We supply end-of-line equipment to builders of packaging lines, who set it at the end of their own machines.
We need a six-axis palletizing robot cell that takes packed cartons from such a line and stacks them on two pallets.

1. Volume: 120 cells a year.
2. Cartons measure 480 x 440 x 295 mm, weigh up to 20 kg and have closed, flat tops.
3. The pallets are 1,100 mm square and 155 mm high. The cell must fill both, four layers high and out to every corner.
4. It must stack at least 6 cartons a minute, each within 3 mm of its place.
5. Cartons arrive 750 mm above the floor, give or take 20 mm, with the 480 mm side across the line.
6. Everything that stands on the floor, pallets included, fits in 3.3 x 3.5 m. Without pallets and cartons the cell weighs at most 900 kg.
7. Robot and controls arrive as one wired, tested unit, at most 1.95 x 1.75 m in plan with the arm folded. The site fixes it to concrete with M12 anchors, drilled and set with the unit in place.
8. Supply is three-phase 220 V, up to 5 kW, and plant air at 0.6 MPa.
9. A power cut must not drop the carton. If the controls fail, the robot's swing must still end at something solid.
10. The tool face follows ISO 9409-1-50-4-M6, so that users can fit their own tools.
11. It works indoors among cardboard dust. The control enclosure is to reach IP54, and the electrical equipment is to follow IEC 60204-1.
12. Any of the robot's motors can be changed on site with the arm left in place.

The maker is a general machine builder with machining, sheet metal, welding, moulding, printing and coating in house or nearby. It also has regular suppliers of castings, forgings, heat treatment, electronics and drive components.

The designer's answer:

**How far and how high the cartons go**

I set a pallet on each side of the robot, centred 1,025 mm out and 45 mm back. With the cartons the same way round as on the line, the farthest centre is then 1,387 mm from the swing axis. With a carton held 100 mm above its place in the top layer, the pad is 1,435 mm above the floor. The wrist centre is 479 mm higher, at 1,914 mm.

J2 stands 140 mm ahead of the swing axis and 1,350 mm above the floor. The links are 810 and 1,048 mm, so they span 1,858 mm. The top far corner needs 1,369 mm, so the elbow stays bent.

**Choices at the limits**

| Choice | Alternative | Why it loses |
|---|---|---|
| Arm on a fixed pedestal, face at 1,055 mm | Arm on the base deck | J2 drops to 395 mm, and the top corner needs a span of 1,965 mm |
| Fixed pedestal | Lifting column | A seventh axis would carry the whole arm to reach layers already in reach |
| 10 mm deck on 90 mm tubes, about 230 kg | Plain 30 mm plate | 416 kg, which takes the cell to about 980 kg |
| Cabinet on the robot's base | Cabinet apart | It does not arrive as one wired unit |
| Cycloidal and strain wave reducers | Ordinary planetary gearheads | 8 arcminutes of play at J1 alone lets the far carton shift by 3.2 mm, and the other axes add to it |
| Wrist motors in the elbow | Motors at the wrist | Their leads would have to pass J4's ±360° |
| Vacuum pad | Side clamps | The jaws need a gap between stacked cartons |

**What each axis needs**

I take 8 kg for the gripper, and estimates for the arm's own masses. Sideways acceleration is held to 7.2 m/s².

| Axis | Demand, N m | Rated / peak, N m | Motor and ratio |
|---|---|---|---|
| J1 | 500: 110 kg m² brought to 104°/s in 0.4 s | 670 / 2,000 | 1.5 kW, 176:1 |
| J2 | 860: far corner, bottom layer | 1,225 / 3,060 | 3 kW, 161:1 |
| J3 | 430: forearm level | 580 / 1,500 | 1.8 kW, 121:1 |
| J4, J5 | 113 in short bursts: carton 20 x 7.2 x 0.627 = 90, gripper 23 | 67 / 157 | 400 W, 165:1 and 100:1 |
| J6 | 8: 0.8 kg m² at 10 rad/s² | 25 / 56 | 400 W, 50:1 |

J1's reducer also carries the turret. A lift at full reach tilts it with about 1,950 N m, and it bears 2,450.

**Leads up the middle**

J1's motor stands beside the axis and drives a hollow reducer through a 25 to 120 tooth pair. That frees the centre for a fixed sleeve with a 46 mm bore, through which the harness rises. From the shoulder on, the leads share a 25 mm woven sleeve. It needs bends of 87.5 mm (3.5 diameters), and its loops at J2 and J3 give an estimated 89 and 88.

Three concentric shafts run down the forearm. Inside them a fixed liner with an 11 mm bore carries a 6 mm air hose and a 4 mm tool cable.

**Holding the carton**

The foam pad has 36 holes of 30 mm. Eight hold screws, and the other 28 are cups, which at -50 kPa hold 28 x 707 mm² x 0.05 = 990 N. Lifting 20 kg at 5 m/s² takes 296 N. Swinging it at 7.2 m/s² takes 20 x (9.81 + 7.2 / 0.5) = 484 N at an assumed friction of 0.5. Each cup draws through a 0.8 mm restrictor, so twelve may lie off the carton, and the other sixteen still hold 565 N. That is little to spare in a swing: it has to be tried on packed cartons, and slowed if they slip. The ejector sits on the gripper, so no vacuum hose has to pass the wrist. Its valve is open without current.

**A stop for the swing**

A 24 mm steel pin under the turret meets a lug on the foot at ±170.6°. J1's peak torque puts 2,000 / 0.15 = 13 kN on it, about 135 MPa in bending.

**Materials and processes at 120 a year**

This volume suits sand patterns, laser cutting and drilling jigs; it is too small for dies.

| Pieces | Material | Process, and what it asks |
|---|---|---|
| Base, pedestal | S235 | Sawn tube and laser-cut plate, welded; pedestal ends faced afterwards |
| Cabinet shell and door, panels | DC01, 2 mm | Laser and bend; inner bend radius of one thickness |
| Conveyor | S235, DC01 | Laser, bend, saw, weld |
| Foot, turret, lower arm | Ductile iron | Sand cast with draft, milled; iron for stiffness, as J2 and J3 hold the arm from one side |
| Elbow, gear case, forearm, fork, tilting body | A356 | Sand cast, aged to T6, milled; light, as J2 and J3 carry them |
| Gears, shafts, tool flange | 42CrMo4 | Turned; gears hobbed, the long wrist shafts ground at their seats |
| Cartridges, forearm hub, adapter, gripper body | 6061-T6 | Turned or milled |
| Wrist covers | PA12 | Powder printed |

Every sheet piece is deburred after cutting, one more pass for each, as raw edges would cut hands and leads. The model draws these edges square.

Motors, reducers, bearings, belts, mitre gears, drives, drums and switchgear are bought.

**Cabinet and infeed**

The door presses a sponge gasket by 30%, and both vents are rated IP54. The earth bar has one terminal for each lead. The belt runs at 745 mm between guides 494 mm apart, and M16 feet level it.

**Build and service**

The pedestal is bolted to the base. The arm is built up from J1, and the wrist is built on a bench and slid into the elbow as a unit. Cabinet, panels, gripper and conveyor follow.

J1 to J3's motors are on the outside. J2's and J3's take their brakes off with them, and the arm would sink, so each cell is to come with a steel stand, adjustable from 340 to 1,440 mm, which isn't in the model yet (3 below). The arm is first swung clear of belt and pallets, and the stand is screwed up under the level pad. The pad is at least 630 mm ahead of J2, so the stand bears 860 / 0.63 = 1,365 N at most; it is to be rated for 2 kN. A wrist motor draws its 42 mm pinion through a 44 mm hole and leaves by the elbow's hatch. J5's comes out directly, J4's or J6's once J5's is out.

**Check against the brief**

| Need | Verdict |
|---|---|
| 120 a year | Processes chosen for it; not costed |
| 20 kg cartons | Met with the pad level: every axis is within its peak; the grip in a swing is to be tested |
| Both pallets, four layers | Met: span 1,369 of 1,858 mm |
| 6 a minute | To be tested |
| Within 3 mm | Missed: (494 - 480) / 2 = 7 mm of side play between the guides (1 below); the arm's own part is to be tested |
| 750 ± 20 mm infeed | Met: the feet set the belt from 720 to 784 mm |
| 3.3 x 3.5 m | Met: 3.0 x 3.15 m |
| 900 kg | To be checked once pusher, receiver and stand are chosen (1 to 3 below): about 800 kg without them, estimated |
| One unit, 1.95 x 1.75 m | Met: 1.75 x 1.54 m |
| M12 anchors from above | Met: six, through plugged 30 mm holes |
| 220 V, 5 kW | To be tested |
| 0.6 MPa air | Met: regulated to 0.55 |
| Power cut | Missed once the plant's air runs out: from then on only the check valve holds (2 below) |
| Solid end to the swing | Met: at full speed and reach, 450 J / 100 kN bends pin and lug by 4.5 mm, and they overlap by 21 mm |
| ISO 9409 face | Met |
| IP54, IEC 60204-1 | To be tested |
| Cardboard dust | To be tested: it may clog the 0.8 mm restrictors, though each release blows through them |
| Motor change | Met for J1's, and for the wrist's with the gripper hanging plumb, as each brake comes off with its motor; open for J2's and J3's until the stand is drawn (3 below) |

**Trade-offs and open points**

- With the arm stretched right out, J2 and J3 need an estimated 1,326 and 589 N m. That is over their ratings and under their peaks, so such poses must be brief.
- Only J1 has a solid stop. Software must keep the forearm off the shoulder and its cable clamp. If it fails nothing else does, so this stays open (4 below).
- A hit on J1's stop at full speed and reach sets the pin and lug by a few millimetres. Both are then replaced, the lug with its foot.
- On the inner bottom row the forearm hangs almost plumb, and J4 and J6 line up. The controller holds J4 still there.
- The woven sleeve has under 2 mm to spare on its bend radius. That is only an estimate: before release the loops have to be measured through both joints' ranges, and lengthened if too tight.
- M4 threads in the castings rely on the T6 treatment and a 3 N m limit.

**To be done next**

The model that follows has none of these yet; all hold up its release.

1. A pusher at the end stop presses each carton against the guide opposite the carton sensor, whose lens stands 1.5 mm proud of its own, at some cost in cycle time. Its force and the time it takes have to be worked out, and tried on packed cartons.
2. An air receiver with a non-return valve feeds the ejector until a hanging carton is propped. If the ejector takes 100 l/min and holds while the air falls from 0.55 to 0.4 MPa, each minute needs 100 / 1.5 = 67 l; there is room beside the conveyor, but volume and weight have to be worked out.
3. The stand has to be drawn, weighed and worked out for its 2 kN.
4. J2 and J3 need solid stops, whose places and loads have to be worked out.

design.py (build123d, millimetres) builds the pieces and their assembly, and ends with product, the parts list, where each made piece names the folder of its shop programs. Its other words: bodies: what moves as one, the first standing still; joins: how the copies of a body hold; joints: a tree, each at 0 in the pose drawn; stops: copies that meet at the end of a range; couples: gears, screws, belts and cables; cables: drawn only; order: each copy with the way it comes from, and how far; show: about six seconds of the product at work; beside: lies by the product; yearly: how many are made in a year; spec: the ratings, loads, sizes and flows of such a product; drives: what moves each axis; tools: tool points with their payload. Part 1 of 7:

FILE: design.py
"""Six-axis 20 kg carton palletizing cell: arm, pedestal, control cabinet, base, infeed conveyor and two pallets."""

import math
from bisect import bisect
from collections import namedtuple
from functools import cache
from itertools import accumulate

from build123d import *


# A machined round feature. at: its centres on the two other axes, in x, y, z order; it runs from top, where the tool enters, to floor.
# kind: hole, flat (flat floor), face (open all round), fit (H7, with a lead-in), tap (blind thread), thread (right through), dowel (blind H7), ream (H7 right through),
# groove (for an O-ring whose bore is d), mark (a zero mark), slot (d H7 wide, from one centre to the other)
Cut = namedtuple("Cut", "axis at d top floor kind", defaults=["hole"])
Reducer = namedtuple("Reducer", "ratio flange_d circle screws screw body_d flange spigot_d length carrier_d carrier_circle carrier_screws carrier_screw")
Wave = namedtuple("Wave", "ratio flange_d flange_t circle screw body_d depth out_z length bore shaft_d out_d out_circle out_screws in_d in_circle")
Motor = namedtuple("Motor", "side body cap flange_t pilot_d circle screw shaft_d shaft key")

CENTRE = [(0, 0)]
PITCH = {3: 0.5, 4: 0.7, 5: 0.8, 6: 1, 8: 1.25, 10: 1.5, 12: 1.75, 16: 2}
CLEAR = {3: 3.4, 4: 4.5, 5: 5.5, 6: 6.6, 8: 9, 10: 11, 12: 13.5, 16: 18}
SINK = {3: 6.5, 4: 8, 5: 10, 6: 11, 8: 15, 10: 18, 12: 20}
LEAD_IN, STOCK, DRAFT = 0.5, 3, 0.03
SHRINK_FIT, JOURNAL, SEAT_FIT, SLIDE_FIT, PILOT_PLAY = 0.04, 0.01, 0.01, 0.02, 0.08  # on the diameter: hubs, inner rings, outer rings, what slides on, large pilots
DOWEL_FLOAT = 0.5  # each way, in a dowel's slot
CORD, GLAND_W, GLAND_H = 2.5, 3.5, 2  # O-rings and their grooves: squeezed 20%, filled 70%


def polar(r, angle, about=(0, 0)):
    return (about[0] + r * math.cos(math.radians(angle)), about[1] + r * math.sin(math.radians(angle)))


def ring(circle, count, start=0, about=(0, 0)):
    return [polar(circle / 2, start + k * 360 / count, about) for k in range(count)]


def grid(us, vs):
    return [(u, v) for u in us for v in vs]


def both(v):
    return (-v, v)


def zero_mark(axis, at, surface, way):
    """Each joint has one of these holes on either side of its seam."""
    return Cut(axis, [at], 3, surface, surface + 4 * way, "mark")


def slotted(cut, datum):
    """The cut's last dowel only clocks the piece, in a slot that points at what locates it"""
    u, v = cut.at[-1]
    way = math.degrees(math.atan2(v - datum[1], u - datum[0]))
    return cut._replace(at=[polar(end, way, (u, v)) for end in both(DOWEL_FLOAT)], kind="slot")


def hole_and_slot(cut):
    """For a pair of dowels."""
    return [cut._replace(at=cut.at[:1]), slotted(cut, cut.at[0])]


# ---- Axes, and the pose
TOP_Z = 1055  # mounting face of the arm
J2_X, J2_Z, LOWER_L, OFFSET, FORE_L, HAND_L, TOOL_L = 140, 295, 810, 75, 1045, 130, 349
LEAN, DIP = 23, 37.5  # lower arm ahead of plumb, forearm below level

# ---- Base
BASE_TUBE, BASE_WALL, DECK_T = 90, 4, 10
DECK_Z = BASE_TUBE + DECK_T
BASE_X0, BASE_X1, BASE_Y, WING_X, WING_Y = -900, 820, 460, 520, 770
CROSS_X = (BASE_X0 + BASE_TUBE / 2, -400, -62, 275)
ANCHOR_D, ANCHOR_IN, ANCHOR_WAY_D = 14, 45, 30  # the site's M12 floor anchors are drilled, set and tightened from above, through plugged holes
ANCHORS = grid((BASE_X0 + ANCHOR_IN,), both(BASE_Y - BASE_TUBE / 2)) + grid((WING_X + BASE_TUBE / 2, BASE_X1 - BASE_TUBE / 2), both(WING_Y - ANCHOR_IN))

# ---- Pedestal
SHEET, CELL_Y, SEAM_X, REAR_X = 2, 240, -305, 230
POST, POST_WALL, END_T = 100, 8, 24  # both end plates are faced after welding
FRAME_Y, FRAME_X0, FRAME_X1 = CELL_Y - SHEET, SEAM_X - POST / 2, REAR_X - SHEET
MID_Z, POST_L = (DECK_Z + TOP_Z) / 2, TOP_Z - DECK_Z - 2 * END_T
LEVELS = (-403, 0, 403)  # panel screws above and below the middle
SEAM_SCREW, CORNER_SCREW, PANEL_RETURN = 15, 32, 16
REAR_SCREW_Y = FRAME_Y - POST / 2
SOLE_BOLTS = grid((-170, 45), both(195)) + grid((SEAM_X, 178), both(80))
SOLE_WINDOW, CABLE_WAY_D = ((-240, 115), both(130)), 170  # the harness's plug passes the crown's hole
EYE_HOLES = grid((-195, 55), both(215)) + grid((200,), both(175))
REAR_GROMMET, STUD_THREAD = (110, DECK_Z + 50), 7
BAR_AT, BAR_WAYS, BAR_STEP, BAR_W, BAR_Z = (-580, 100), 10, 20, 20, (10, 16)  # the earth bar: one lead to a terminal, as IEC 60204-1 asks
BAR_FOOT, *BAR_TERMINALS, _ = [(k - (BAR_WAYS + 1) / 2) * BAR_STEP for k in range(BAR_WAYS + 2)]
BAR_SCREWS = [(BAR_AT[0] + x, BAR_AT[1]) for x in both(BAR_FOOT)]
PANEL_EARTH, REAR_EARTH, SHELL_EARTH, DOOR_EARTH = (-40, 220), (0, 220), (-805, 230), (-670, 260)
CLAMP_H, SHEATH_D, WOVEN_D, CABLE_HOLE_D = 48, 35, 25, 48  # the harness's clamps, its smooth sheath in J1 and its woven one up the arm
BUSH_L, BUSH_H, BUSH_SCREW, BUSH_PAD_R = 36, 10, 37, 31  # split bushes that are screwed to faced pads and clamp the sheath
POST_UNIT_L, POST_UNIT_Z, EAR = 150, 155, 8  # on the front posts' inner faces: the harness's connector below the middle, the braking resistor above it
CONNECTOR_W, SOCKET_H, PLUG_H, RESISTOR = 80, 24, 80, (60, POST_UNIT_L, 30)
POST_UNIT_SCREWS = grid((0,), both(POST_UNIT_L / 2 + EAR))

# ---- Cabinet
FRONT_X, DESK_Z, BEVEL = -872, 800, 35
DESK_L = (TOP_Z - DESK_Z) * math.sqrt(2)
DOOR_X0, DOOR_X1, DOOR_Z0, DOOR_Z1, DOOR_GAP, DOOR_DEEP = -770, -385, 177, 766, 2, 25
PIVOT = (DOOR_X0 + 15, -CELL_Y + 13)
TAB_T, CATCH_AT, CATCH_H = 6, (DOOR_X1 + 17, 470), 10
# The door lies in a rebate that is welded behind the near side, and a pan on its back presses the rebate's gasket by 30%. All of the gasket lies beyond the pivot,
# so the door lifts off it; it asks 22 N of the 40 N catch
REBATE_X, REBATE_Z, REBATE_Y = (DOOR_X0 - 10, DOOR_X1 + DOOR_GAP + SHEET), (DOOR_Z0 - DOOR_GAP - SHEET, DOOR_Z1 + DOOR_GAP + 0.2 + SHEET), 36 - CELL_Y
PAN_X, PAN_Z, GASKET_W, GASKET_H = (PIVOT[0] + 14, DOOR_X1 - 8), (DOOR_Z0 + 8, DOOR_Z1 - 8), 9, 6
PAN_Y, GASKET_IN, REBATE_IN, PAN_IN = REBATE_Y - SHEET - 0.7 * GASKET_H, 7, 22, 46  # how far inside the pan's edge the gasket and the two windows begin
VENT, VENT_HOLE, VENT_SCREWS = 150, 125, grid(both(68), both(68))
UPPER_VENT, LOWER_VENT = (-480, 890), (-572, 372)
SCREEN, SCREEN_HOLE, SCREEN_AT, SCREEN_SCREWS = (270, 200), (244, 174), 240, grid(both(129), both(80))
PANEL_HOLE, STOP_Z, LAMPS = 22.5, 543, grid((-505,), both(150))
SIDE_FEET, FRONT_FEET = grid((-790, -455), (48 - CELL_Y,)), grid((FRONT_X + 24,), both(120))  # screws into the deck, reached by the door
MAIN_SWITCH, MAINS_GLAND, AIR_INLET = (-480, 960), (-200, 200), (-100, 400)  # on the far side
GATE_SOCKET, PENDANT_SOCKET, MODE_KEY, RELEASE_BUTTON = SERVICE_ROW = grid(range(-640, -400, 70), (890,))  # likewise
BACK_Y, BACK_T, BACK_X0, BACK_TOP = 200, 5, -815, 835  # the backplate and all on it
BACK_FEET, BACK_LEVELS = grid((-760, -480), (BACK_Y - 25,)), both(200)
DEVICES = {  # width, height, depth; centres on the backplate
    "Mains filter": ((60, 150, 70), [(-770, 235)]),
    "Power supply": ((100, 150, 50), [(-590, 235)]),
    "Battery box": ((70, 90, 25), [(-470, 235)]),
    "Large drive": ((85, 170, 180), grid((-765, -670, -575), (440,))),
    "Small drive": ((45, 170, 150), grid((-500, -448, -396), (440,))),
    "Controller": ((190, 110, 50), [(-700, 750)]),
}
RAIL_AT, RAIL_L = (-592, 610), 440
RAIL_DEVICES = {"Breaker": (54, (-766,)), "Contactor": (45, (-714, -667)), "Branch breaker": (54, (-615,)), "Safety relay": (45, (-563,)), "Terminal row": (70, (-503,)),
                "Supply breaker": (36, (-448,)), "Earth terminals": (36, (-410,))}
RAIL_SCREWS = grid(both(RAIL_L / 2 - 10), (0,))
BOARD, BOARD_AT, BOARD_HOLES, STANDOFF = (150, 90, 1.6), (-490, 750), grid(both(70), both(40)), 10
BOARD_SUPPLY, BOARD_INPUTS, BOARD_OUTPUTS = (-62, 0), (0, 36), grid(range(-45, 56, 20), (-35,))

# ---- Conveyor, carton and pallets
BELT_Z, BELT_T, BELT_W, DRUM_D, DRUMS = 745, 3, 480, 80, (1130, 1985)
DRUM_Z = BELT_Z - BELT_T - DRUM_D / 2
STOP_X, CHANNEL_X1, CHANNEL_Z0, CHANNEL_H, CHANNEL_W, WEB_Y, PLATE = 1080, 2045, 655, 80, 32, 251, 3
GUIDE_Z0, GUIDE_Z1, STOP_Z0, STOP_Z1 = 680, 812, 628, 803
PACKING = 1  # play on each side between channel and guide, and between guide and axle; slotted shims fill it
GUIDE_Y = WEB_Y - PACKING - PLATE
AXLE_Y = GUIDE_Y - PACKING
GUIDE_SCREWS, EYE_AT = grid((1400, 1700), (700,)), (1170, 780)
AXLE_D, AXLE_OFF, DRUM_PLUG_D, DRUM_PLUG_L = 44, 14, 11, 30  # off the drum motor's axis: its socket on the far side, plugged once it is in, and a screw against turning on the near side
DRUM_LEAD = (DRUMS[0] + AXLE_OFF, DRUM_Z)
TAKE_UP, TAKE_UP_T, EYE_W, EYE_L = (-4, 12), 5, 9, 80  # the idler's travel in its slots, and the eye bolts that draw it
LEG, LEG_X, LEG_Y, LEG_Z0, SHOE_T, BRACE, BRACE_Z = 50, (1290, 1940), 257, 75, 16, 40, 225
LEG_CAP = (80, LEG, 5)
LEG_WALL, BRACE_WALL = 3, 2
CARTON = (440, 480, 295)
PALLET, PALLET_H, PALLET_DECK, PALLET_FOOT, PALLET_AT = 1100, 155, 45, 160, grid((-45,), both(1025))

J1_REDUCER = Reducer(36.75, 250, 233, 14, 10, 199, (40, 58), 199, 72, 186, 140, 9, 12)  # its flange is the top of the foot's drum. It bears 2450 N m of tilt; a lift at full reach gives 1950
J2_REDUCER = Reducer(161, 221, 202, 12, 10, 182, (27, 49), 182, 81, 160, 116, 15, 10)
J3_REDUCER = Reducer(121, 183, 168, 12, 8, 150, (45, 65), 130, 70, 126, 76, 8, 12)
WAVE_25 = Wave(100, 115, 9, 102, 4, 90, 27.5, 21, 55.5, 29, 35, 76, 57, 12, 42, 35.5)
WAVE_20 = Wave(50, 95, 8, 84, 3, 74, 25.5, 19, 51.5, 21, 26, 62, 46, 8, 34, 27.5)
J1_MOTOR = Motor(130, 148, 30, 12, 110, 145, 8, 22, 55, 6)
J2_MOTOR = Motor(130, 155, 45, 12, 110, 145, 8, 22, 55, 6)
J3_MOTOR = Motor(110, 125, 14, 12, 95, 130, 8, 19, 40, 6)
WRIST_MOTOR = Motor(60, 104, 22, 7, 50, 70, 5, 14, 30, 5)
OUTPUT_PILOT = 3  # how deep each strain wave output sits in the piece that it turns
B6802, B6805, B6809, B6903, B6813 = (15, 24, 5), (25, 37, 7), (45, 58, 7), (17, 30, 7), (65, 85, 10)
CARRIER_SEALS = {"J1": 110, "J2": 70, "J3": 45}  # bores of the O-rings inside the carriers' screws


def motor_holes(motor, about=(0, 0), turn=0):
    return ring(motor.circle, 4, 45 + turn, about)


# ---- Foot and J1; z from the mounting face
FOOT_SIDE, FOOT_T, FOOT_SEAT, FOOT_CORNER, DRUM_R, DRUM_TOP = 310, 22, 20, 24, 125, 68
FOOT_BOLTS = grid(both(125), both(97)) + grid(both(97), both(125))
FOOT_DOWELS, FOOT_RELIEF = grid((0,), both(141)), (200, 10)
J1_FACE, FLOOR_T, TURRET_R, FLOOR_BOSS, CARRIER_SCREW_Z = 30, 15, 148, 5, 13
# J1's stop: a short pin, seated through the turret floor into the turret, meets a short lug on a plinth of the foot. The motor's peak of 2000 N m gives 13 kN on them:
# 135 MPa in the pin and 70 in the lug. At the 4900 N m that the reducer bears for a moment neither yields; they give way at 100 kN, so a hit at full speed and reach (450 J) sets them by under 5 mm
STOP_R, STOP_PIN_D, STOP_PIN_L, STOP_SEAT, STOP_LIP, BUFFER_D, STOP_BOSS_D = 150, 24, 24, 40, 2, 30, 54
LUG_REACH, LUG_W, LUG_TOP, PLINTH_W, PLINTH_TOP, LUG_DRAFT = 168, 18, 90, 36, 62, 0.5
STOP_PIN_AT, STOP_ANGLE = (-STOP_R, 0), round(180 - math.degrees(math.asin(((BUFFER_D + LUG_W) / 2 + LUG_DRAFT) / STOP_R)), 1)
OUTLET_AT, OUTLET_Z, OUTLET_BOSS = (-16, 45), 19, (22, 29)  # the grease that is pressed in on the turret passes down through the reducer, and leaves at the foot's far edge
J1_FLANGE_Z = J1_FACE + J1_REDUCER.flange[1]
FLOOR_Z = J1_FLANGE_Z + FLOOR_BOSS
TURRET_Z = FLOOR_Z + FLOOR_T
J1_MODULE, J1_TEETH, J1_GEAR_W, J1_WAY = 2, (120, 25), 14, 150  # gears
J1_MOTOR_AT, J1_SEAT = polar(J1_MODULE * sum(J1_TEETH) / 2, J1_WAY), 173
J1_GEAR_Z, J1_GEAR_SCREWS, J1_HUB_D = TURRET_Z + 2, ring(88, 6), 66
FLOOR_SCREWS, FLOOR_DOWELS, LOBE_R = ring(273, 10, J1_WAY + 18), ring(273, 2, J1_WAY + 72), 48
SLEEVE_D, SLEEVE_BORE, SLEEVE_TOP, SEAL, ROOF_Z = 55, 46, 146, (55, 72, 8), 129
J1_CASE_SCREWS, J1_CARRIER_SCREWS = ring(J1_REDUCER.circle, J1_REDUCER.screws), ring(J1_REDUCER.carrier_circle, J1_REDUCER.carrier_screws)
SEAL_Z, DRAIN_WAY, DRAIN_Z = ROOF_Z + 2, -102, 116
FOOT_CUTS = [
    Cut("z", CENTRE, 440, -6, 0, "face"),
    Cut("z", J1_CARRIER_SCREWS, SINK[12], FOOT_RELIEF[1] - 1, CARRIER_SCREW_Z, "flat"),
    Cut("z", J1_CARRIER_SCREWS, CLEAR[12], CARRIER_SCREW_Z, J1_FACE + 4),
    *hole_and_slot(Cut("z", FOOT_DOWELS, 12, 0, FOOT_T + 1, "ream")),
    Cut("z", CENTRE, 2 * DRUM_R + 5, LUG_TOP + 2, DRUM_TOP, "flat"),
    Cut("z", CENTRE, J1_REDUCER.carrier_d, J1_FACE + 4, J1_FACE, "fit"),
    Cut("z", CENTRE, CARRIER_SEALS["J1"], J1_FACE, J1_FACE - GLAND_H, "groove"),
    Cut("z", CENTRE, SLEEVE_D, J1_FACE, FOOT_RELIEF[1] - 2, "fit"),
    Cut("z", [OUTLET_AT], 6, J1_FACE, OUTLET_Z),
    Cut("z", FOOT_BOLTS, 30, FOOT_T, FOOT_SEAT, "flat"),
    Cut("z", FOOT_BOLTS, CLEAR[16], 0, FOOT_T),
    zero_mark("y", (0, 55), DRUM_R, -1),
]
OUTLET_THREAD = Cut("y", [(OUTLET_AT[0], OUTLET_Z)], 10, FOOT_SIDE / 2 + 1, FOOT_SIDE / 2 - 14, "tap")
OUTLET_WAY = OUTLET_THREAD._replace(d=8.5, floor=OUTLET_AT[1] - 4, kind="hole")
STOP_PIN_R, STOP_SCREW_Z = STOP_PIN_D / 2 - SLIDE_FIT, STOP_PIN_L - 9
STOP_PIN = [(0, -STOP_SEAT), (STOP_PIN_R - 1, -STOP_SEAT), (STOP_PIN_R, 2 - STOP_SEAT), (STOP_PIN_R, STOP_PIN_L - STOP_LIP), (STOP_PIN_R + 1.5, STOP_PIN_L - STOP_LIP),
            (STOP_PIN_R + 1.5, STOP_PIN_L - 0.5), (STOP_PIN_R + 1, STOP_PIN_L), (0, STOP_PIN_L)]
STOP_PIN_CUTS = [Cut("z", CENTRE, SINK[8], STOP_PIN_L, STOP_SCREW_Z, "flat"), Cut("z", CENTRE, CLEAR[8], STOP_SCREW_Z, -STOP_SEAT)]
FLOOR_SEAT_CUTS = [
    Cut("z", CENTRE, J1_REDUCER.spigot_d + 2 * GLAND_W, J1_FLANGE_Z, J1_FLANGE_Z + GLAND_H, "flat"),
    Cut("z", CENTRE, J1_REDUCER.spigot_d, J1_FLANGE_Z + GLAND_H, TURRET_Z + 0.5, "fit"),
]
FLOOR_TOP_CUTS = [Cut("z", J1_CASE_SCREWS, SINK[10], TURRET_Z, TURRET_Z - 11, "flat"), Cut("z", J1_CASE_SCREWS, CLEAR[10], TURRET_Z - 11, J1_FLANGE_Z)]
FLOOR_RIM_CUTS = [
    Cut("z", FLOOR_SCREWS, SINK[8], FLOOR_Z, FLOOR_Z + 8.5, "flat"),
    Cut("z", FLOOR_SCREWS, CLEAR[8], FLOOR_Z + 8.5, TURRET_Z),
    *hole_and_slot(Cut("z", FLOOR_DOWELS, 8, FLOOR_Z, TURRET_Z, "ream")),
    Cut("z", [STOP_PIN_AT], STOP_PIN_D, FLOOR_Z, TURRET_Z + 0.5, "fit"),
    zero_mark("y", (0, FLOOR_Z + FLOOR_T / 2), TURRET_R, -1),
]

# ---- Turret and J2
J2_AT, RING_R, RING_Y, J2_FACE, J2_SEAT = (J2_X, J2_Z), 125, -68, -75, 25
J2_FLANGE_Y, J2_BORE_END = J2_FACE + J2_REDUCER.flange[1], J2_FACE + J2_REDUCER.length + 2
RIB_Y, RIB_FOOT, RIB_BOW, CHIN = (-60, 16), (-78, 118), (-24, 305), (204, 118)
RECESS, WINDOW = [(-32, 171, 17), (52, 171, 17), (2, 270, 7)], [(-26, 172, 15), (42, 172, 15), (0, 205, 15)]
GEAR_ROOM_R, SHELF_R, EYE_WAY = 126, 83, 70
CLAMP_AT, CLAMP_Z, J1_FILL, TURRET_EARTH, J2_VENT = (0, 56), 144, (-15, 108), [(25, 100), (54, 86)], (J2_X + 80, J2_Z)
RING_CLAMP_CUTS = [Cut("x", [(0, J2_Z)], 6, J2_X + RING_R, J2_X + RING_R - 9, "tap")]
TURRET_CUTS = [
    Cut("z", CENTRE, 400, TURRET_Z - 8, TURRET_Z, "face"),
    Cut("z", CENTRE, SEAL[1] + 18, ROOF_Z - 2, SEAL_Z, "flat"),
    Cut("z", CENTRE, SEAL[1], SEAL_Z, SEAL_Z + SEAL[2], "fit"),
    Cut("z", CENTRE, SLEEVE_D + 3, SEAL_Z + SEAL[2], 158, "flat"),
    Cut("z", FLOOR_SCREWS, 8, TURRET_Z, TURRET_Z + 12, "tap"),
    Cut("z", FLOOR_DOWELS, 8, TURRET_Z, TURRET_Z + 11, "dowel"),
    Cut("z", [STOP_PIN_AT], STOP_PIN_D, TURRET_Z, FLOOR_Z + STOP_SEAT, "fit"),
    Cut("z", [STOP_PIN_AT], 8, FLOOR_Z + STOP_SEAT, FLOOR_Z + STOP_SEAT + 12, "tap"),
    Cut("z", [J1_MOTOR_AT], 62, TURRET_Z, J1_SEAT - 6, "flat"),
    Cut("z", [J1_MOTOR_AT], 176, J1_SEAT + 8, J1_SEAT, "flat"),
    Cut("z", [J1_MOTOR_AT], J1_MOTOR.pilot_d + 2 * GLAND_W, J1_SEAT, J1_SEAT - GLAND_H, "flat"),
    Cut("z", [J1_MOTOR_AT], J1_MOTOR.pilot_d, J1_SEAT - GLAND_H, J1_SEAT - 7, "fit"),
    Cut("z", motor_holes(J1_MOTOR, J1_MOTOR_AT, J1_WAY), 8, J1_SEAT, J1_SEAT - 15, "tap"),
    Cut("z", [CLAMP_AT, J1_FILL, *TURRET_EARTH], 20, CLAMP_Z + 5, CLAMP_Z, "flat"),
    Cut("z", [CLAMP_AT, *TURRET_EARTH], 6, CLAMP_Z, CLAMP_Z - 9, "tap"),
    Cut("z", [J1_FILL], 8, CLAMP_Z, ROOF_Z, "thread"),
    Cut("y", [J2_AT], 2 * RING_R + 4, RING_Y - STOCK, RING_Y, "flat"),
    Cut("y", [J2_AT], J2_REDUCER.flange_d + 2, RING_Y, J2_FLANGE_Y, "flat"),
    Cut("y", [J2_AT], J2_REDUCER.spigot_d + 2 * GLAND_W, J2_FLANGE_Y, J2_FLANGE_Y + GLAND_H, "flat"),
    Cut("y", [J2_AT], J2_REDUCER.spigot_d, J2_FLANGE_Y + GLAND_H, J2_BORE_END, "fit"),
    Cut("y", ring(J2_REDUCER.circle, 12, 0, J2_AT), 10, J2_FLANGE_Y, J2_FLANGE_Y + 21, "tap"),
    Cut("y", [J2_AT], 200, J2_SEAT + STOCK, J2_SEAT, "flat"),
    Cut("y", [J2_AT], J2_MOTOR.pilot_d + 2 * GLAND_W, J2_SEAT, J2_SEAT - GLAND_H, "flat"),
    Cut("y", [J2_AT], J2_MOTOR.pilot_d, J2_SEAT - GLAND_H, -2, "fit"),
    Cut("y", motor_holes(J2_MOTOR, J2_AT), 8, J2_SEAT, J2_SEAT - 10, "tap"),
    Cut("y", [J2_VENT], 8, J2_SEAT, J2_BORE_END, "thread"),
    zero_mark("x", (-55, J2_Z), J2_X + RING_R - 1, -1),
]

# ---- Lower arm; x along it from J2. Rows: x, y0, y1, z0, z1, fullness, parting
LOWER_ROWS = [(-106, -186, -80, -106, 106, 6, 0), (130, -218, -97, -85, 85, 6, 0), (300, -243, -124, -65, 65, 6, 0),
              (450, -238, -128, -57, 57, 6, 0), (650, -208, -102, -54, 54, 6, 0), (LOWER_L + 68, -172, -88, -68, 68, 6, 0)]
LOWER_ENDS, LOWER_WALL = dict(start=(106, "y"), end=(68, "y")), 9
J3_AT, J3_FACE, HUB_R, HUB_FLOOR = (LOWER_L, 0), -85, (113, 75), (-96, -106)
POCKETS = [(0, 0, 73), (92, 0, 58)], [(LOWER_L, 0, 51), (LOWER_L - 82, 0, 32)]
CABLE_HOLES, BOSS_Y = {235: -104, 480: -118}, -160  # x of the cable holes, and y of their pads
BUSH_SCREWS = {x: [(x + v, 0) for v in both(BUSH_SCREW)] for x in CABLE_HOLES}
ARM_STUDS = {x: x + reach for x, reach in zip(CABLE_HOLES, (60, -60))}  # each pad also bears an earth stud
J2_SCREWS = ring(J2_REDUCER.carrier_circle, J2_REDUCER.carrier_screws)
EYE_CUTS = [Cut("z", [(78, -150)], 10, 97, 84, "thread"), Cut("z", [(765, -135)], 10, 66, 55, "thread")]  # for lifting eyes
LOWER_CUTS = [
    Cut("y", CENTRE, 2 * HUB_R[0] + 4, J2_FACE + 10, J2_FACE + 4, "face"),
    Cut("y", CENTRE, J2_REDUCER.carrier_d, J2_FACE + 4, J2_FACE, "fit"),
    Cut("y", [J3_AT], 2 * HUB_R[1] + 4, J3_FACE + 10, J3_FACE + 4, "face"),
    Cut("y", [J3_AT], J3_REDUCER.carrier_d, J3_FACE + 4, J3_FACE, "fit"),
    Cut("y", CENTRE, CARRIER_SEALS["J2"], J2_FACE, J2_FACE - GLAND_H, "groove"),
    Cut("y", [J3_AT], CARRIER_SEALS["J3"], J3_FACE, J3_FACE - GLAND_H, "groove"),
    Cut("y", J2_SCREWS, CLEAR[10], J2_FACE, HUB_FLOOR[0] - 6),
    Cut("y", ring(J3_REDUCER.carrier_circle, 8, 0, J3_AT), CLEAR[12], J3_FACE, HUB_FLOOR[1] - 6),
    Cut("y", [J3_AT], 8.5, J3_FACE, BOSS_Y + 15),
    Cut("y", J2_SCREWS, 23, HUB_FLOOR[0] - 7, HUB_FLOOR[0], "flat"),
    Cut("y", ring(J3_REDUCER.carrier_circle, 8, 0, J3_AT), 24, HUB_FLOOR[1] - 7, HUB_FLOOR[1], "flat"),
    Cut("y", [J3_AT], 10, BOSS_Y, BOSS_Y + 13, "tap"),
    Cut("y", CENTRE, 10, HUB_FLOOR[0] - STOCK, J2_FACE, "thread"),
    *[cut for x, y in CABLE_HOLES.items() for cut in (Cut("y", [(x + (ARM_STUDS[x] - x) / 5, 0)], 122, y + 2 * STOCK, y, "flat"),
                                                      Cut("y", BUSH_SCREWS[x], 6, y, y - 12, "tap"), Cut("y", [(ARM_STUDS[x], 0)], 6, y, y - 9, "tap"))],
    zero_mark("z", (0, J2_FACE - 5), -HUB_R[0] - 0.5, 1),
    zero_mark("z", (LOWER_L, J3_FACE - 5), HUB_R[1] + 0.5, -1),
]

# ---- Elbow housing; x along the forearm from J3. Rows: x, z0, z1, -y1, -y0, fullness, parting
ELBOW_X1, NOSE_X1, ELBOW_WALL = 376, 388, 7
ELBOW_ROWS = [(-99, -99, 99, -10, 78, 6, 0), (90, -82, 134, -12, 78, 5.5, 0), (175, -48, 141, -80, 80, 4.5, 0), (270, -27, 142, -80, 80, 4.5, 0), (ELBOW_X1 + STOCK, -23, 139, -80, 80, 4.5, 0)]
# Hatch and cable entry. A wrist motor is drawn back with its pinion and comes out by the hatch, J4's and J6's through the place of J5's;
# the hatch's lower edge drops toward the back, where J4's motor has to pass
MOTOR_ROOM_X, HATCH, HATCH_DROP, HATCH_Y, HATCH_RIM, ENTRY_X, ENTRY_Z = 50, (217, 71, 210, 122), 30, 82, 12, 142, -83
ENTRY_SCREWS = grid((ENTRY_X,), both(BUSH_SCREW))
HATCH_COLUMNS = [HATCH[0] + v for v in (-96, -32, 32, 96)]
HATCH_SCREWS = [at for k, x in enumerate(HATCH_COLUMNS) for at in ((x, HATCH[1] - 54 - HATCH_DROP * (1 - k / 3)), (x, HATCH[1] + 54))]
CARRIER, CARRIER_AT, COUPLING_STEP = (76, 20, 36), (235, 39), 12  # the wrist motors' six plugs come out with the hatch
CARRIER_SCREWS, HATCH_EARTH = grid(both(25), (0,)), (CARRIER_AT[0] - 69, CARRIER_AT[1])
CARRIER_HOLES = [(CARRIER_AT[0] + u, CARRIER_AT[1] + v) for u, v in CARRIER_SCREWS]
J3_FLANGE_Y, J3_SEAT = J3_FACE + J3_REDUCER.flange[0], 2
NOSE_SCREWS, NOSE_DOWELS = grid(both(50), (47, -71)), grid(both(61), (-53,))  # from the forearm's axis
ELBOW_CUTS = [
    Cut("y", CENTRE, J3_REDUCER.flange_d + 1, 16, J3_FLANGE_Y, "flat"),
    Cut("y", ring(J3_REDUCER.circle, 12), 8, J3_FLANGE_Y, J3_FLANGE_Y - 20, "tap"),
    Cut("y", [HATCH[:2]], 290, HATCH_Y + STOCK, HATCH_Y, "face"),
    Cut("y", HATCH_SCREWS, 4, HATCH_Y, HATCH_Y - 13, "tap"),
    Cut("z", [(ENTRY_X, 0)], 98, ENTRY_Z - 2 * STOCK, ENTRY_Z, "flat"),
    Cut("z", ENTRY_SCREWS, 6, ENTRY_Z, ENTRY_Z + 18, "tap"),
    Cut("y", CENTRE, J3_REDUCER.body_d + 6, -80, -74, "flat"),
    Cut("y", CENTRE, J3_REDUCER.body_d, -74, J3_FLANGE_Y + 1, "fit"),
    Cut("x", [(0, 58)], 220, ELBOW_X1 + 6, ELBOW_X1, "face"),
    Cut("x", [(y, z + OFFSET) for y, z in NOSE_SCREWS], 6, ELBOW_X1, ELBOW_X1 - 15, "tap"),
    *hole_and_slot(Cut("x", [(y, z + OFFSET) for y, z in NOSE_DOWELS], 6, ELBOW_X1, ELBOW_X1 - 10, "dowel")),
    zero_mark("x", (-50, 0), ELBOW_ROWS[0][0] + 3.5, 1),
]
J3_PLATE_T = J3_SEAT - J3_FACE - J3_REDUCER.flange[1]
J3_PLATE = [(68.5, 0), (91.5, 0), (91.5, 11.5), (91, 12), (76, 12), (76, J3_PLATE_T - 0.5), (75.5, J3_PLATE_T), (51, J3_PLATE_T), (51, J3_PLATE_T - 2),
            (48, J3_PLATE_T - 2), (47.5, J3_PLATE_T - 2.5), (47.5, 5.5), (65, 5.5), (65, 2.5), (65.5, GLAND_H), (68.5, GLAND_H)]
J3_VENT, ELBOW_EARTH = [(0, -61)], [(66, 0)]
J3_PLATE_CUTS = [Cut("z", ring(J3_REDUCER.circle, 12), CLEAR[8], 12, 0), Cut("z", motor_holes(J3_MOTOR), 8, J3_PLATE_T, J3_PLATE_T - 10, "tap"),
                 Cut("z", J3_VENT, 6, J3_PLATE_T, 5.5, "thread"), Cut("z", ELBOW_EARTH, 6, J3_PLATE_T, J3_PLATE_T - 9, "tap")]

# ---- Wrist gear case and its three spur pairs; x from J3, y and z from the forearm's axis
WRIST_MODULE, J4_TEETH, SHAFT_TEETH, SPUR_W = 1, (66, 40), 40, 9
J4_MOTOR_AT = (0, -WRIST_MODULE * sum(J4_TEETH) / 2)
J5_WAY, J6_WAY = 12, 168
J5_MOTOR_AT, J6_MOTOR_AT = polar(WRIST_MODULE * SHAFT_TEETH, J5_WAY), polar(WRIST_MODULE * SHAFT_TEETH, J6_WAY)
WRIST_MOTORS = [J4_MOTOR_AT, J5_MOTOR_AT, J6_MOTOR_AT]
CASE_X0, PLATE_X0, HUB_X = ELBOW_X1 - 62, ELBOW_X1 - 72, ELBOW_X1 - 14
HUB_SPIGOT, HUB_SCREWS, HUB_DOWEL = 72, [polar(43, way) for way in (0, 55, 90, 125, 180, 222, 270, 318)], [polar(43, 28)]  # the screws' heads lie between the pinions' rooms, or in them
CASE_FILL, CASE_DRAIN = (57, 10), (0, -72)
J6_GEAR_X, J5_GEAR_X, J4_GEAR_X, J4_GEAR_W = CASE_X0 + 1, CASE_X0 + 13, CASE_X0 + 24.5, 12
PINION_ROOM_D, PINION_WAY_D, MOTOR_SEAL, WRIST_PILOT = 47, 44, 45, 3  # each pinion passes the motor plate on its motor, whose pilot presses an O-ring
TUBE_SEAL, TUBE_SEAL_X, TRACK_END_X = (22, 28, 4), J5_GEAR_X - 2, J5_GEAR_X + 3.5  # a lip seal in the J5 gear runs on the J6 gear's hub, and shuts the way between their shafts
PLATE_SCREWS, PLATE_DOWELS = grid(both(40), (-40,)) + grid(both(15), (45,)), grid(both(46), (-29,))
SKIRT = [(*J5_MOTOR_AT, 29), (*J6_MOTOR_AT, 29), (*J4_MOTOR_AT, 32), *[(y, z, 10) for y, z in PLATE_SCREWS]]
NOSE_CORNERS, NOSE_CHAMFER = [(-38, -56, 41), (38, -56, 41), (38, 22, 41), (-38, 22, 41)], 3
GEAR_CASE_CUTS = [
    Cut("x", CENTRE, HUB_SPIGOT, NOSE_X1, HUB_X - 0.5, "fit"),
    Cut("x", HUB_SCREWS, CLEAR[6], NOSE_X1, ELBOW_X1 - 1),
    Cut("x", HUB_DOWEL, 5, NOSE_X1, NOSE_X1 - 9, "dowel"),
    Cut("x", NOSE_SCREWS, CLEAR[6], NOSE_X1, ELBOW_X1 - STOCK),
    Cut("x", NOSE_DOWELS, 6, NOSE_X1, ELBOW_X1 - STOCK, "ream"),
    Cut("x", [CASE_FILL, CASE_DRAIN], 6, NOSE_X1, NOSE_X1 - 10, "tap"),
    Cut("x", [CASE_FILL], 5, NOSE_X1, J4_GEAR_X - 1),
    Cut("x", [CASE_DRAIN], 5, NOSE_X1, J4_GEAR_X + J4_GEAR_W),
    Cut("x", CENTRE, HUB_SPIGOT - 2, CASE_X0, HUB_X, "flat"),
    Cut("x", HUB_SCREWS, SINK[6], CASE_X0, ELBOW_X1, "flat"),
    Cut("x", [J4_MOTOR_AT], PINION_ROOM_D, CASE_X0, J4_GEAR_X + J4_GEAR_W + 1.5, "flat"),
    Cut("x", [J5_MOTOR_AT, J6_MOTOR_AT], PINION_ROOM_D, CASE_X0, J4_GEAR_X, "flat"),
    Cut("x", PLATE_SCREWS, 5, CASE_X0, CASE_X0 + 12, "tap"),
    Cut("x", PLATE_DOWELS, 6, CASE_X0, CASE_X0 + 9, "dowel"),
]
PLATE_SCREW_HOLES = [p for at in WRIST_MOTORS for p in motor_holes(WRIST_MOTOR, at)]
LINER_D, LINER_BORE = 12, 11
MOTOR_PLATE_CUTS = [
    Cut("x", WRIST_MOTORS, WRIST_MOTOR.pilot_d, PLATE_X0, PLATE_X0 + WRIST_PILOT + GLAND_H, "fit"),
    Cut("x", WRIST_MOTORS, PINION_WAY_D, PLATE_X0 + WRIST_PILOT + GLAND_H, CASE_X0 + 0.5, "flat"),
    Cut("x", PLATE_SCREW_HOLES, 5, PLATE_X0, CASE_X0, "thread"),
    Cut("x", PLATE_SCREWS, CLEAR[5], PLATE_X0, CASE_X0),
    *hole_and_slot(Cut("x", PLATE_DOWELS, 6, PLATE_X0, CASE_X0, "ream")),
    Cut("x", CENTRE, B6802[1], CASE_X0, CASE_X0 - B6802[2] - 1, "fit"),  # the J6 shaft is located at its mitre gear, and floats here
    Cut("x", CENTRE, LINER_D + 0.1, CASE_X0 - B6802[2] - 1, PLATE_X0),
]

ROOT_X, APEX_X, ROOT_T = -215, -160, 16  # from the wrist centre: the fork's root, and the apex of the mitre gears; the plate between fork and reducer
ROOT_PLATE_X = FORE_L + ROOT_X - ROOT_T
J4_OUTPUT_X = ROOT_PLATE_X + OUTPUT_PILOT
J4_SEAT, FORE_X0, FORE_X1 = J4_OUTPUT_X - WAVE_25.out_z, NOSE_X1, ROOT_PLATE_X - 1
J4_INPUT_X = J4_OUTPUT_X + 1 - WAVE_25.length
FORE_OUTSIDE = [(FORE_X0 - STOCK, 50), (530, 51.5), (670, 55), (770, 62), (FORE_X1 + STOCK, 65.5)]
FORE_INSIDE = [(FORE_X0 - STOCK, 34), (FORE_X0 + 22, 34), (FORE_X0 + 50, 44), (670, 47), (730, 49), (J4_SEAT - 32, 42), (J4_SEAT + STOCK, 42), (J4_SEAT + STOCK + 1, 55), (FORE_X1 + STOCK, 55)]
FORE_SLOT = (680, 745, -10, 14)  # the recess on each side: from, to, height, width
MARK_PAD = (780, 800, -68, 18)  # the pad on the near side, which bears the zero mark: from, to, face, width
ROOT_PILOT, ROOT_SCREWS = 100, [polar(57, way + step) for way in (90, 270) for step in (-25, 0, 25)]
FOREARM_CUTS = [
    Cut("x", CENTRE, 106, FORE_X0 - 6, FORE_X0, "face"),
    Cut("x", CENTRE, HUB_SPIGOT, FORE_X0, FORE_X0 + 8, "fit"),
    Cut("x", HUB_SCREWS, 6, FORE_X0, FORE_X0 + 15, "tap"),
    Cut("x", HUB_DOWEL, 5, FORE_X0, FORE_X0 + 8, "dowel"),
    Cut("x", CENTRE, 138, FORE_X1 + 6, FORE_X1, "face"),
    Cut("x", CENTRE, WAVE_25.flange_d + 1, FORE_X1, J4_SEAT, "flat"),
    Cut("x", CENTRE, WAVE_25.body_d, J4_SEAT, J4_SEAT - 29, "fit"),
    Cut("x", ring(WAVE_25.circle, 12), 4, J4_SEAT, J4_SEAT - 9, "tap"),
    zero_mark("y", (MARK_PAD[1], 0), MARK_PAD[2], 1),
]
SEAT_R, FLOAT_R = (B6805[1] - SEAT_FIT) / 2, B6805[1] / 2  # the J5 shaft is located at its mitre gear, and floats in the J4 gear
END_FLOAT = 0.5  # the aluminium forearm grows 0.2 more than its shafts when warm
HUB_L, HUB_BORE_R = FORE_X0 + 8 - HUB_X, B6809[1] / 2
HUB_SLIDE_R, HUB_PRESS_R = (HUB_SPIGOT - SLIDE_FIT) / 2, (HUB_SPIGOT + 2 * SHRINK_FIT) / 2
HUB = [(HUB_BORE_R + 0.5, 0), (HUB_SLIDE_R - 0.5, 0), (HUB_SLIDE_R, 0.5), (HUB_SLIDE_R, HUB_L - 7.5), (HUB_PRESS_R, HUB_L - 7), (HUB_PRESS_R, HUB_L - 1), (HUB_PRESS_R - 0.5, HUB_L), (HUB_BORE_R - 2, HUB_L),
       (HUB_BORE_R - 2, B6809[2] + END_FLOAT), (HUB_BORE_R, B6809[2] + END_FLOAT), (HUB_BORE_R, 0.5)]  # pressed into the forearm, it centres that in the gear case and carries the J4 gear
ROOT_BEARING_Z, OUTPUT_R = ROOT_T + 5 - B6805[2], WAVE_25.out_d / 2
BEARING_PLATE = [(OUTPUT_R + 0.5, 0), (65.5, 0), (66, 0.5), (66, ROOT_T), (49.98, ROOT_T), (49.98, ROOT_T + 4.5), (49.5, ROOT_T + 5), (19, ROOT_T + 5), (SEAT_R, ROOT_T + 4.5), (SEAT_R, ROOT_BEARING_Z),
                 (16.5, ROOT_BEARING_Z), (16.5, OUTPUT_PILOT + 2), (19, OUTPUT_PILOT + 2), (19, OUTPUT_PILOT), (OUTPUT_R, OUTPUT_PILOT), (OUTPUT_R, 0.5)]
OUTPUT_SCREWS = ring(WAVE_25.out_circle, WAVE_25.out_screws)
RETAINER, RETAINER_SCREWS = (53, 34, 2), ring(44, 3, 15)  # holds the root bearing's outer ring against its shoulder
BEARING_PLATE_CUTS = [Cut("z", OUTPUT_SCREWS, SINK[4], ROOT_T + 5, OUTPUT_PILOT + 7, "flat"), Cut("z", OUTPUT_SCREWS, CLEAR[4], OUTPUT_PILOT + 7, OUTPUT_PILOT),
                      Cut("z", ROOT_SCREWS, 6, ROOT_T, 0, "thread"), Cut("z", RETAINER_SCREWS, 3, ROOT_T + 5, ROOT_T - 3, "tap"), zero_mark("x", (0, ROOT_T / 2), -66, 1)]
J4_SEAT_D, J4_FLAT, J4_SOCKETS, COUPLING_L = 35, 16.7, (20, 13), 20  # the J4 shaft's ends, and how deep they sit in the gear and in the coupling
COUPLING_SCREWS = ring(WAVE_25.in_circle, 6, 30)
COUPLING = [(18, 0), (25.5, 0), (26, 0.5), (26, COUPLING_L + 2), (21.5, COUPLING_L + 2), (21.01, COUPLING_L + 1.5), (21.01, COUPLING_L), (14, COUPLING_L), (14, J4_SOCKETS[1]),
            (J4_SEAT_D / 2, J4_SOCKETS[1]), (J4_SEAT_D / 2, 0.5)]
COUPLING_CUTS = [Cut("z", COUPLING_SCREWS, SINK[3], 0, COUPLING_L - 4, "flat"), Cut("z", COUPLING_SCREWS, CLEAR[3], COUPLING_L - 4, COUPLING_L)]
COUPLING_SET_CUT = Cut("x", [(0, J4_SOCKETS[1] / 2)], 4, 26, J4_SEAT_D / 2 - 0.2, "thread")

# ---- Wrist fork
HAND_R, HAND_Y = 50, 45  # the tilting body between the cheeks
GAP_Y, NEAR_Y, FAR_Y, WAIST, CHEEK_R, FAR_HUB_R, BARREL_R = 46.5, -58, 66, 43, 46, 64, 44
CARTRIDGE_D, CARTRIDGE_FLANGE, CARTRIDGE_T, CARTRIDGE_SCREWS = B6813[0], 82, 5, ring(73, 4)
COVER_SCREWS, COVER_WALL, NEAR_COVER_H, FAR_COVER_H = grid((-62,), both(35)), 2.5, 19, 50
MITRE_MODULE, LARGE_MITRE, SMALL_MITRE = 1.5, (36, 8, 29, 42, 40), (24, 7, 13, 28, 26)  # teeth, face, hub from the apex and to, hub diameter
CROSS_D, CROSS_FLAT, PULLEY_W, BELT_PITCH, SHIM = 17, 7, 12, 5, (20, 17.2, 1)
J5_SEAT = HAND_Y - OUTPUT_PILOT + WAVE_25.out_z
J5_BELT, J6_BELT, J5_BELT_Y, J6_BELT_Y = (32, 490), (24, 450), J5_SEAT - WAVE_25.out_z - 1 + WAVE_25.length + PULLEY_W / 2, -67  # the pulleys' teeth, and the belt's length
# Each belt is 10 longer than the way round its pulleys, so it goes over their flanges; a roller on a clamped lever takes that up
LEVER_AT, LEVER_L, LEVER_T, LEVER_POST, ROLLER_D, ROLLER_W, ROLLER_HUB = (-104, 21), 24, 4, 27.5, 30, 10, 8.5
FAR_LEVER_AT = (LEVER_AT[0], -LEVER_AT[1])
# The three shafts, one inside the other: bore, then the diameter from each x on, and the flats. Every gear and bearing stops on a shoulder
Shaft = namedtuple("Shaft", "bore steps end flat flats")
TUBE_BOW = 0.1  # the most that a shaft or the forearm's liner may be bowed, as the J6 shaft runs 0.5 off the liner
APEX_AT, J4_GEAR_L = FORE_L + APEX_X, HUB_X + B6809[2] - J4_GEAR_X

J4_TUBE_X = (J4_GEAR_X + J4_GEAR_L - J4_SOCKETS[0], J4_INPUT_X - COUPLING_L + J4_SOCKETS[1])
J4_SET_Z, J5_GEAR_D, HUB_BEARING_X, FORK_BEARING_X = J4_GEAR_W + 5.5, 24, J4_GEAR_X + 0.5, APEX_AT + 20
J4_TUBE = Shaft(30, [(J4_TUBE_X[0], J4_SEAT_D - SLIDE_FIT), (J4_TUBE_X[0] + J4_SOCKETS[0] + 1, 36), (J4_TUBE_X[1] - J4_SOCKETS[1] - 1, J4_SEAT_D - SLIDE_FIT)], J4_TUBE_X[1],
                J4_FLAT, [(J4_TUBE_X[0], J4_TUBE_X[0] + 12), (J4_TUBE_X[1] - 12, J4_TUBE_X[1])])
J5_TUBE = Shaft(21, [(TRACK_END_X + 1, J5_GEAR_D), (HUB_BEARING_X, B6805[0] + JOURNAL), (HUB_BEARING_X + B6805[2], 27), (ROOT_PLATE_X + ROOT_BEARING_Z, B6805[0] + JOURNAL)], APEX_AT - LARGE_MITRE[2],
                11.7, [(APEX_AT - LARGE_MITRE[3] - 1.5, APEX_AT - LARGE_MITRE[2])])
J6_TUBE = Shaft(13, [(CASE_X0 - B6802[2], B6802[0] + JOURNAL), (CASE_X0, CROSS_D), (TRACK_END_X, 19), (APEX_AT - SMALL_MITRE[3], CROSS_D + JOURNAL), (FORK_BEARING_X, B6802[0] + JOURNAL)],
                FORK_BEARING_X + B6802[2], 7.8, [(APEX_AT - SMALL_MITRE[3], FORK_BEARING_X)])
LINER_X, MOUTH_D, MOUTH_L = (PLATE_X0 - 6, APEX_AT + BARREL_R - 2), 18, 8  # each liner ends inside a bell-mouthed bush
APEX = (APEX_X, 0)
ROOT_RECESS = 5.5  # deeper than the bearing plate's pilot, so that the fork seats on the flange alone
TRUNNION_SEAT = Cut("y", CENTRE, CARTRIDGE_D, NEAR_Y + CARTRIDGE_T, 1 - GAP_Y, "fit")
FORK_CUTS = [
    Cut("x", CENTRE, 138, ROOT_X - 6, ROOT_X, "face"),
    Cut("x", CENTRE, ROOT_PILOT, ROOT_X, ROOT_X + ROOT_RECESS, "fit"),
    Cut("x", CENTRE, 60, ROOT_X + ROOT_RECESS, APEX_X + 20, "flat"),
    Cut("x", CENTRE, B6802[1] + SLIDE_FIT, APEX_X + 20, APEX_X + 20 + B6802[2], "fit"),  # its floor sets the J6 mitre gear
    Cut("x", CENTRE, 20, APEX_X + 20 + B6802[2], APEX_X + 26, "flat"),
    Cut("x", CENTRE, LINER_D + 0.2, APEX_X + 26, APEX_X + BARREL_R),
    Cut("x", CENTRE, MOUTH_D, APEX_X + BARREL_R, APEX_X + BARREL_R - MOUTH_L - 0.5, "fit"),
    Cut("x", ROOT_SCREWS, CLEAR[6], ROOT_X, ROOT_X + 14),
    Cut("x", ROOT_SCREWS, SINK[6], APEX_X - 10, ROOT_X + 12, "flat"),
    Cut("y", [APEX, (0, 0)], CARTRIDGE_FLANGE + 0.5, NEAR_Y, NEAR_Y + CARTRIDGE_T, "flat"),
    Cut("y", [APEX], CARTRIDGE_D, NEAR_Y + CARTRIDGE_T, -17, "fit"),
    TRUNNION_SEAT,
    Cut("y", ring(73, 4, 0, APEX), 4, NEAR_Y + CARTRIDGE_T, NEAR_Y + CARTRIDGE_T + 7, "tap"),
    Cut("y", CARTRIDGE_SCREWS, 4, NEAR_Y + CARTRIDGE_T, -GAP_Y, "thread"),
    Cut("y", COVER_SCREWS, 4, NEAR_Y, -GAP_Y, "thread"),
    Cut("y", [LEVER_AT], 5, NEAR_Y, -GAP_Y, "thread"),
    Cut("y", [APEX], CARTRIDGE_FLANGE + 0.5, FAR_Y, FAR_Y - CARTRIDGE_T, "flat"),
    Cut("y", [APEX], CARTRIDGE_D, FAR_Y - CARTRIDGE_T, 17, "fit"),
    Cut("y", CENTRE, WAVE_25.flange_d + 0.5, FAR_Y, J5_SEAT - WAVE_25.flange_t, "flat"),
    Cut("y", CENTRE, WAVE_25.body_d, J5_SEAT - WAVE_25.flange_t, GAP_Y - 1, "fit"),
    Cut("y", ring(73, 4, 0, APEX), 4, FAR_Y - CARTRIDGE_T, FAR_Y - CARTRIDGE_T - 7, "tap"),
    Cut("y", ring(WAVE_25.circle, 12), 4, J5_SEAT - WAVE_25.flange_t, GAP_Y, "thread"),
    Cut("y", COVER_SCREWS, 4, FAR_Y, FAR_Y - 10, "tap"),
    Cut("y", [FAR_LEVER_AT], 5, FAR_Y, FAR_Y - 11.5, "tap"),
    zero_mark("z", (0, 51.5), -FAR_HUB_R, 1),
]
FORK_PORTS = [Cut("z", [(APEX_X + 4, 0)], 6, way * BARREL_R, way * 29, "thread") for way in (-1, 1)]  # grease in and out
NEAR_CARTRIDGE, FAR_CARTRIDGE = (-24, CARTRIDGE_T), (-18, J5_BELT_Y - PULLEY_W / 2 - 1 - FAR_Y + CARTRIDGE_T)  # inner and outer end, from the flange's seat
LEVER_CUTS = [Cut("z", CENTRE, CLEAR[5], LEVER_T, 0), Cut("z", [(LEVER_L, 0)], 5, LEVER_T, 0, "thread")]
MITRE_SPACER_L = APEX_X - LARGE_MITRE[3] - ROOT_X - 5  # faced at assembly to set the backlash
NEAR_SHAFT, FAR_SHAFT = (SMALL_MITRE[2], -J6_BELT_Y + PULLEY_W / 2), (LARGE_MITRE[2], J5_BELT_Y + PULLEY_W / 2)  # from the apex
CARTRIDGE_CUTS = [Cut("z", CARTRIDGE_SCREWS, CLEAR[4], CARTRIDGE_T, 0)]

# ---- Tilting body; x along J6 from the wrist centre
FLANGE_T = 14
J6_SEAT = HAND_L - FLANGE_T - WAVE_20.out_z
J6_INPUT_X = J6_SEAT + WAVE_20.out_z + 1 - WAVE_20.length
BULB = [(58, 42), (72, 46.5), (85, 52), (100, 56), (116, 55.5), (HAND_L + 1, 51.5)]
HAND_WEB_Y = HAND_Y - OUTPUT_PILOT - 7
# The wrist liner is bonded into the tool flange and turns with it, so under the bath there are fixed seals only. Its upper end runs in the bush, and in a lip seal
# at 56 rpm at most (0.04 m/s), which lies above the bath while the tool points down
LINER_SEAL, LINER_SEAL_X, LINER_STOP_Z, FLANGE_SEAL = (LINER_D, MOUTH_D, 3), MOUTH_L + 3.5 - HAND_R, 7, 29
HAND_LINER_X = (2 - HAND_R, HAND_L - FLANGE_T + LINER_STOP_Z)
WRIST_LINER_L = HAND_LINER_X[1] - HAND_LINER_X[0]
WRIST_LINER = [(LINER_BORE / 2, 0), (LINER_D / 2 - 0.3, 0), (LINER_D / 2, 1.5), (LINER_D / 2, WRIST_LINER_L), (LINER_BORE / 2, WRIST_LINER_L)]
HAND_CUTS = [
    Cut("y", CENTRE, 2 * HAND_R + 4, -HAND_Y - 6, -HAND_Y, "flat"),
    Cut("y", CENTRE, B6813[1] - SEAT_FIT, -HAND_Y, B6813[2] - HAND_Y, "fit"),
    Cut("y", CENTRE, 78, B6813[2] - HAND_Y, B6813[2] - HAND_Y + 1, "flat"),
    Cut("y", CENTRE, 70, B6813[2] - HAND_Y + 1, HAND_WEB_Y, "flat"),
    Cut("y", CENTRE, 2 * HAND_R + 4, HAND_Y + 6, HAND_Y, "flat"),
    Cut("y", CENTRE, WAVE_25.out_d, HAND_Y, HAND_Y - OUTPUT_PILOT, "fit"),
    Cut("y", CENTRE, 38, HAND_Y - OUTPUT_PILOT, HAND_WEB_Y - 7, "flat"),
    Cut("y", OUTPUT_SCREWS, CLEAR[4], HAND_Y - OUTPUT_PILOT, HAND_WEB_Y),
    Cut("x", CENTRE, 110, HAND_L + 5, HAND_L - 2, "face"),
    Cut("x", CENTRE, WAVE_20.flange_d + 1, HAND_L - 2, J6_SEAT, "flat"),
    Cut("x", CENTRE, WAVE_20.body_d, J6_SEAT, J6_SEAT - 27, "fit"),
    Cut("x", ring(WAVE_20.circle, 12), 3, J6_SEAT, J6_SEAT - 9, "tap"),
    Cut("x", CENTRE, LINER_D + 3, -HAND_R, -28),
    Cut("x", CENTRE, MOUTH_D, -HAND_R, LINER_SEAL_X, "fit"),
    zero_mark("z", (0, 34), -HAND_R, 1),
    zero_mark("z", (BULB[3][0] + 6, 0), -BULB[3][1] - 0.5, 1),
]
HAND_PORTS = [Cut("z", [(0, 0)], 6, way * HAND_R, way * 34, "thread") for way in (-1, 1)]  # grease in and out
HAND_THROAT = 60
J6_SHAFT_L, MITRE_L = J6_INPUT_X - SMALL_MITRE[2], SMALL_MITRE[3] - SMALL_MITRE[2]
J6_SEAT_R = (CROSS_D + JOURNAL) / 2
J6_SHAFT = [(7, 0), (8, 0), (J6_SEAT_R, 0.5), (J6_SEAT_R, MITRE_L), (10, MITRE_L), (10, J6_SHAFT_L - 5), (19.5, J6_SHAFT_L - 5), (20, J6_SHAFT_L - 4.5), (20, J6_SHAFT_L + 2), (17.5, J6_SHAFT_L + 2),
            (17, J6_SHAFT_L + 1.5), (17, J6_SHAFT_L), (7, J6_SHAFT_L), (6.5, J6_SHAFT_L - 0.5), (6.5, 0.5)]
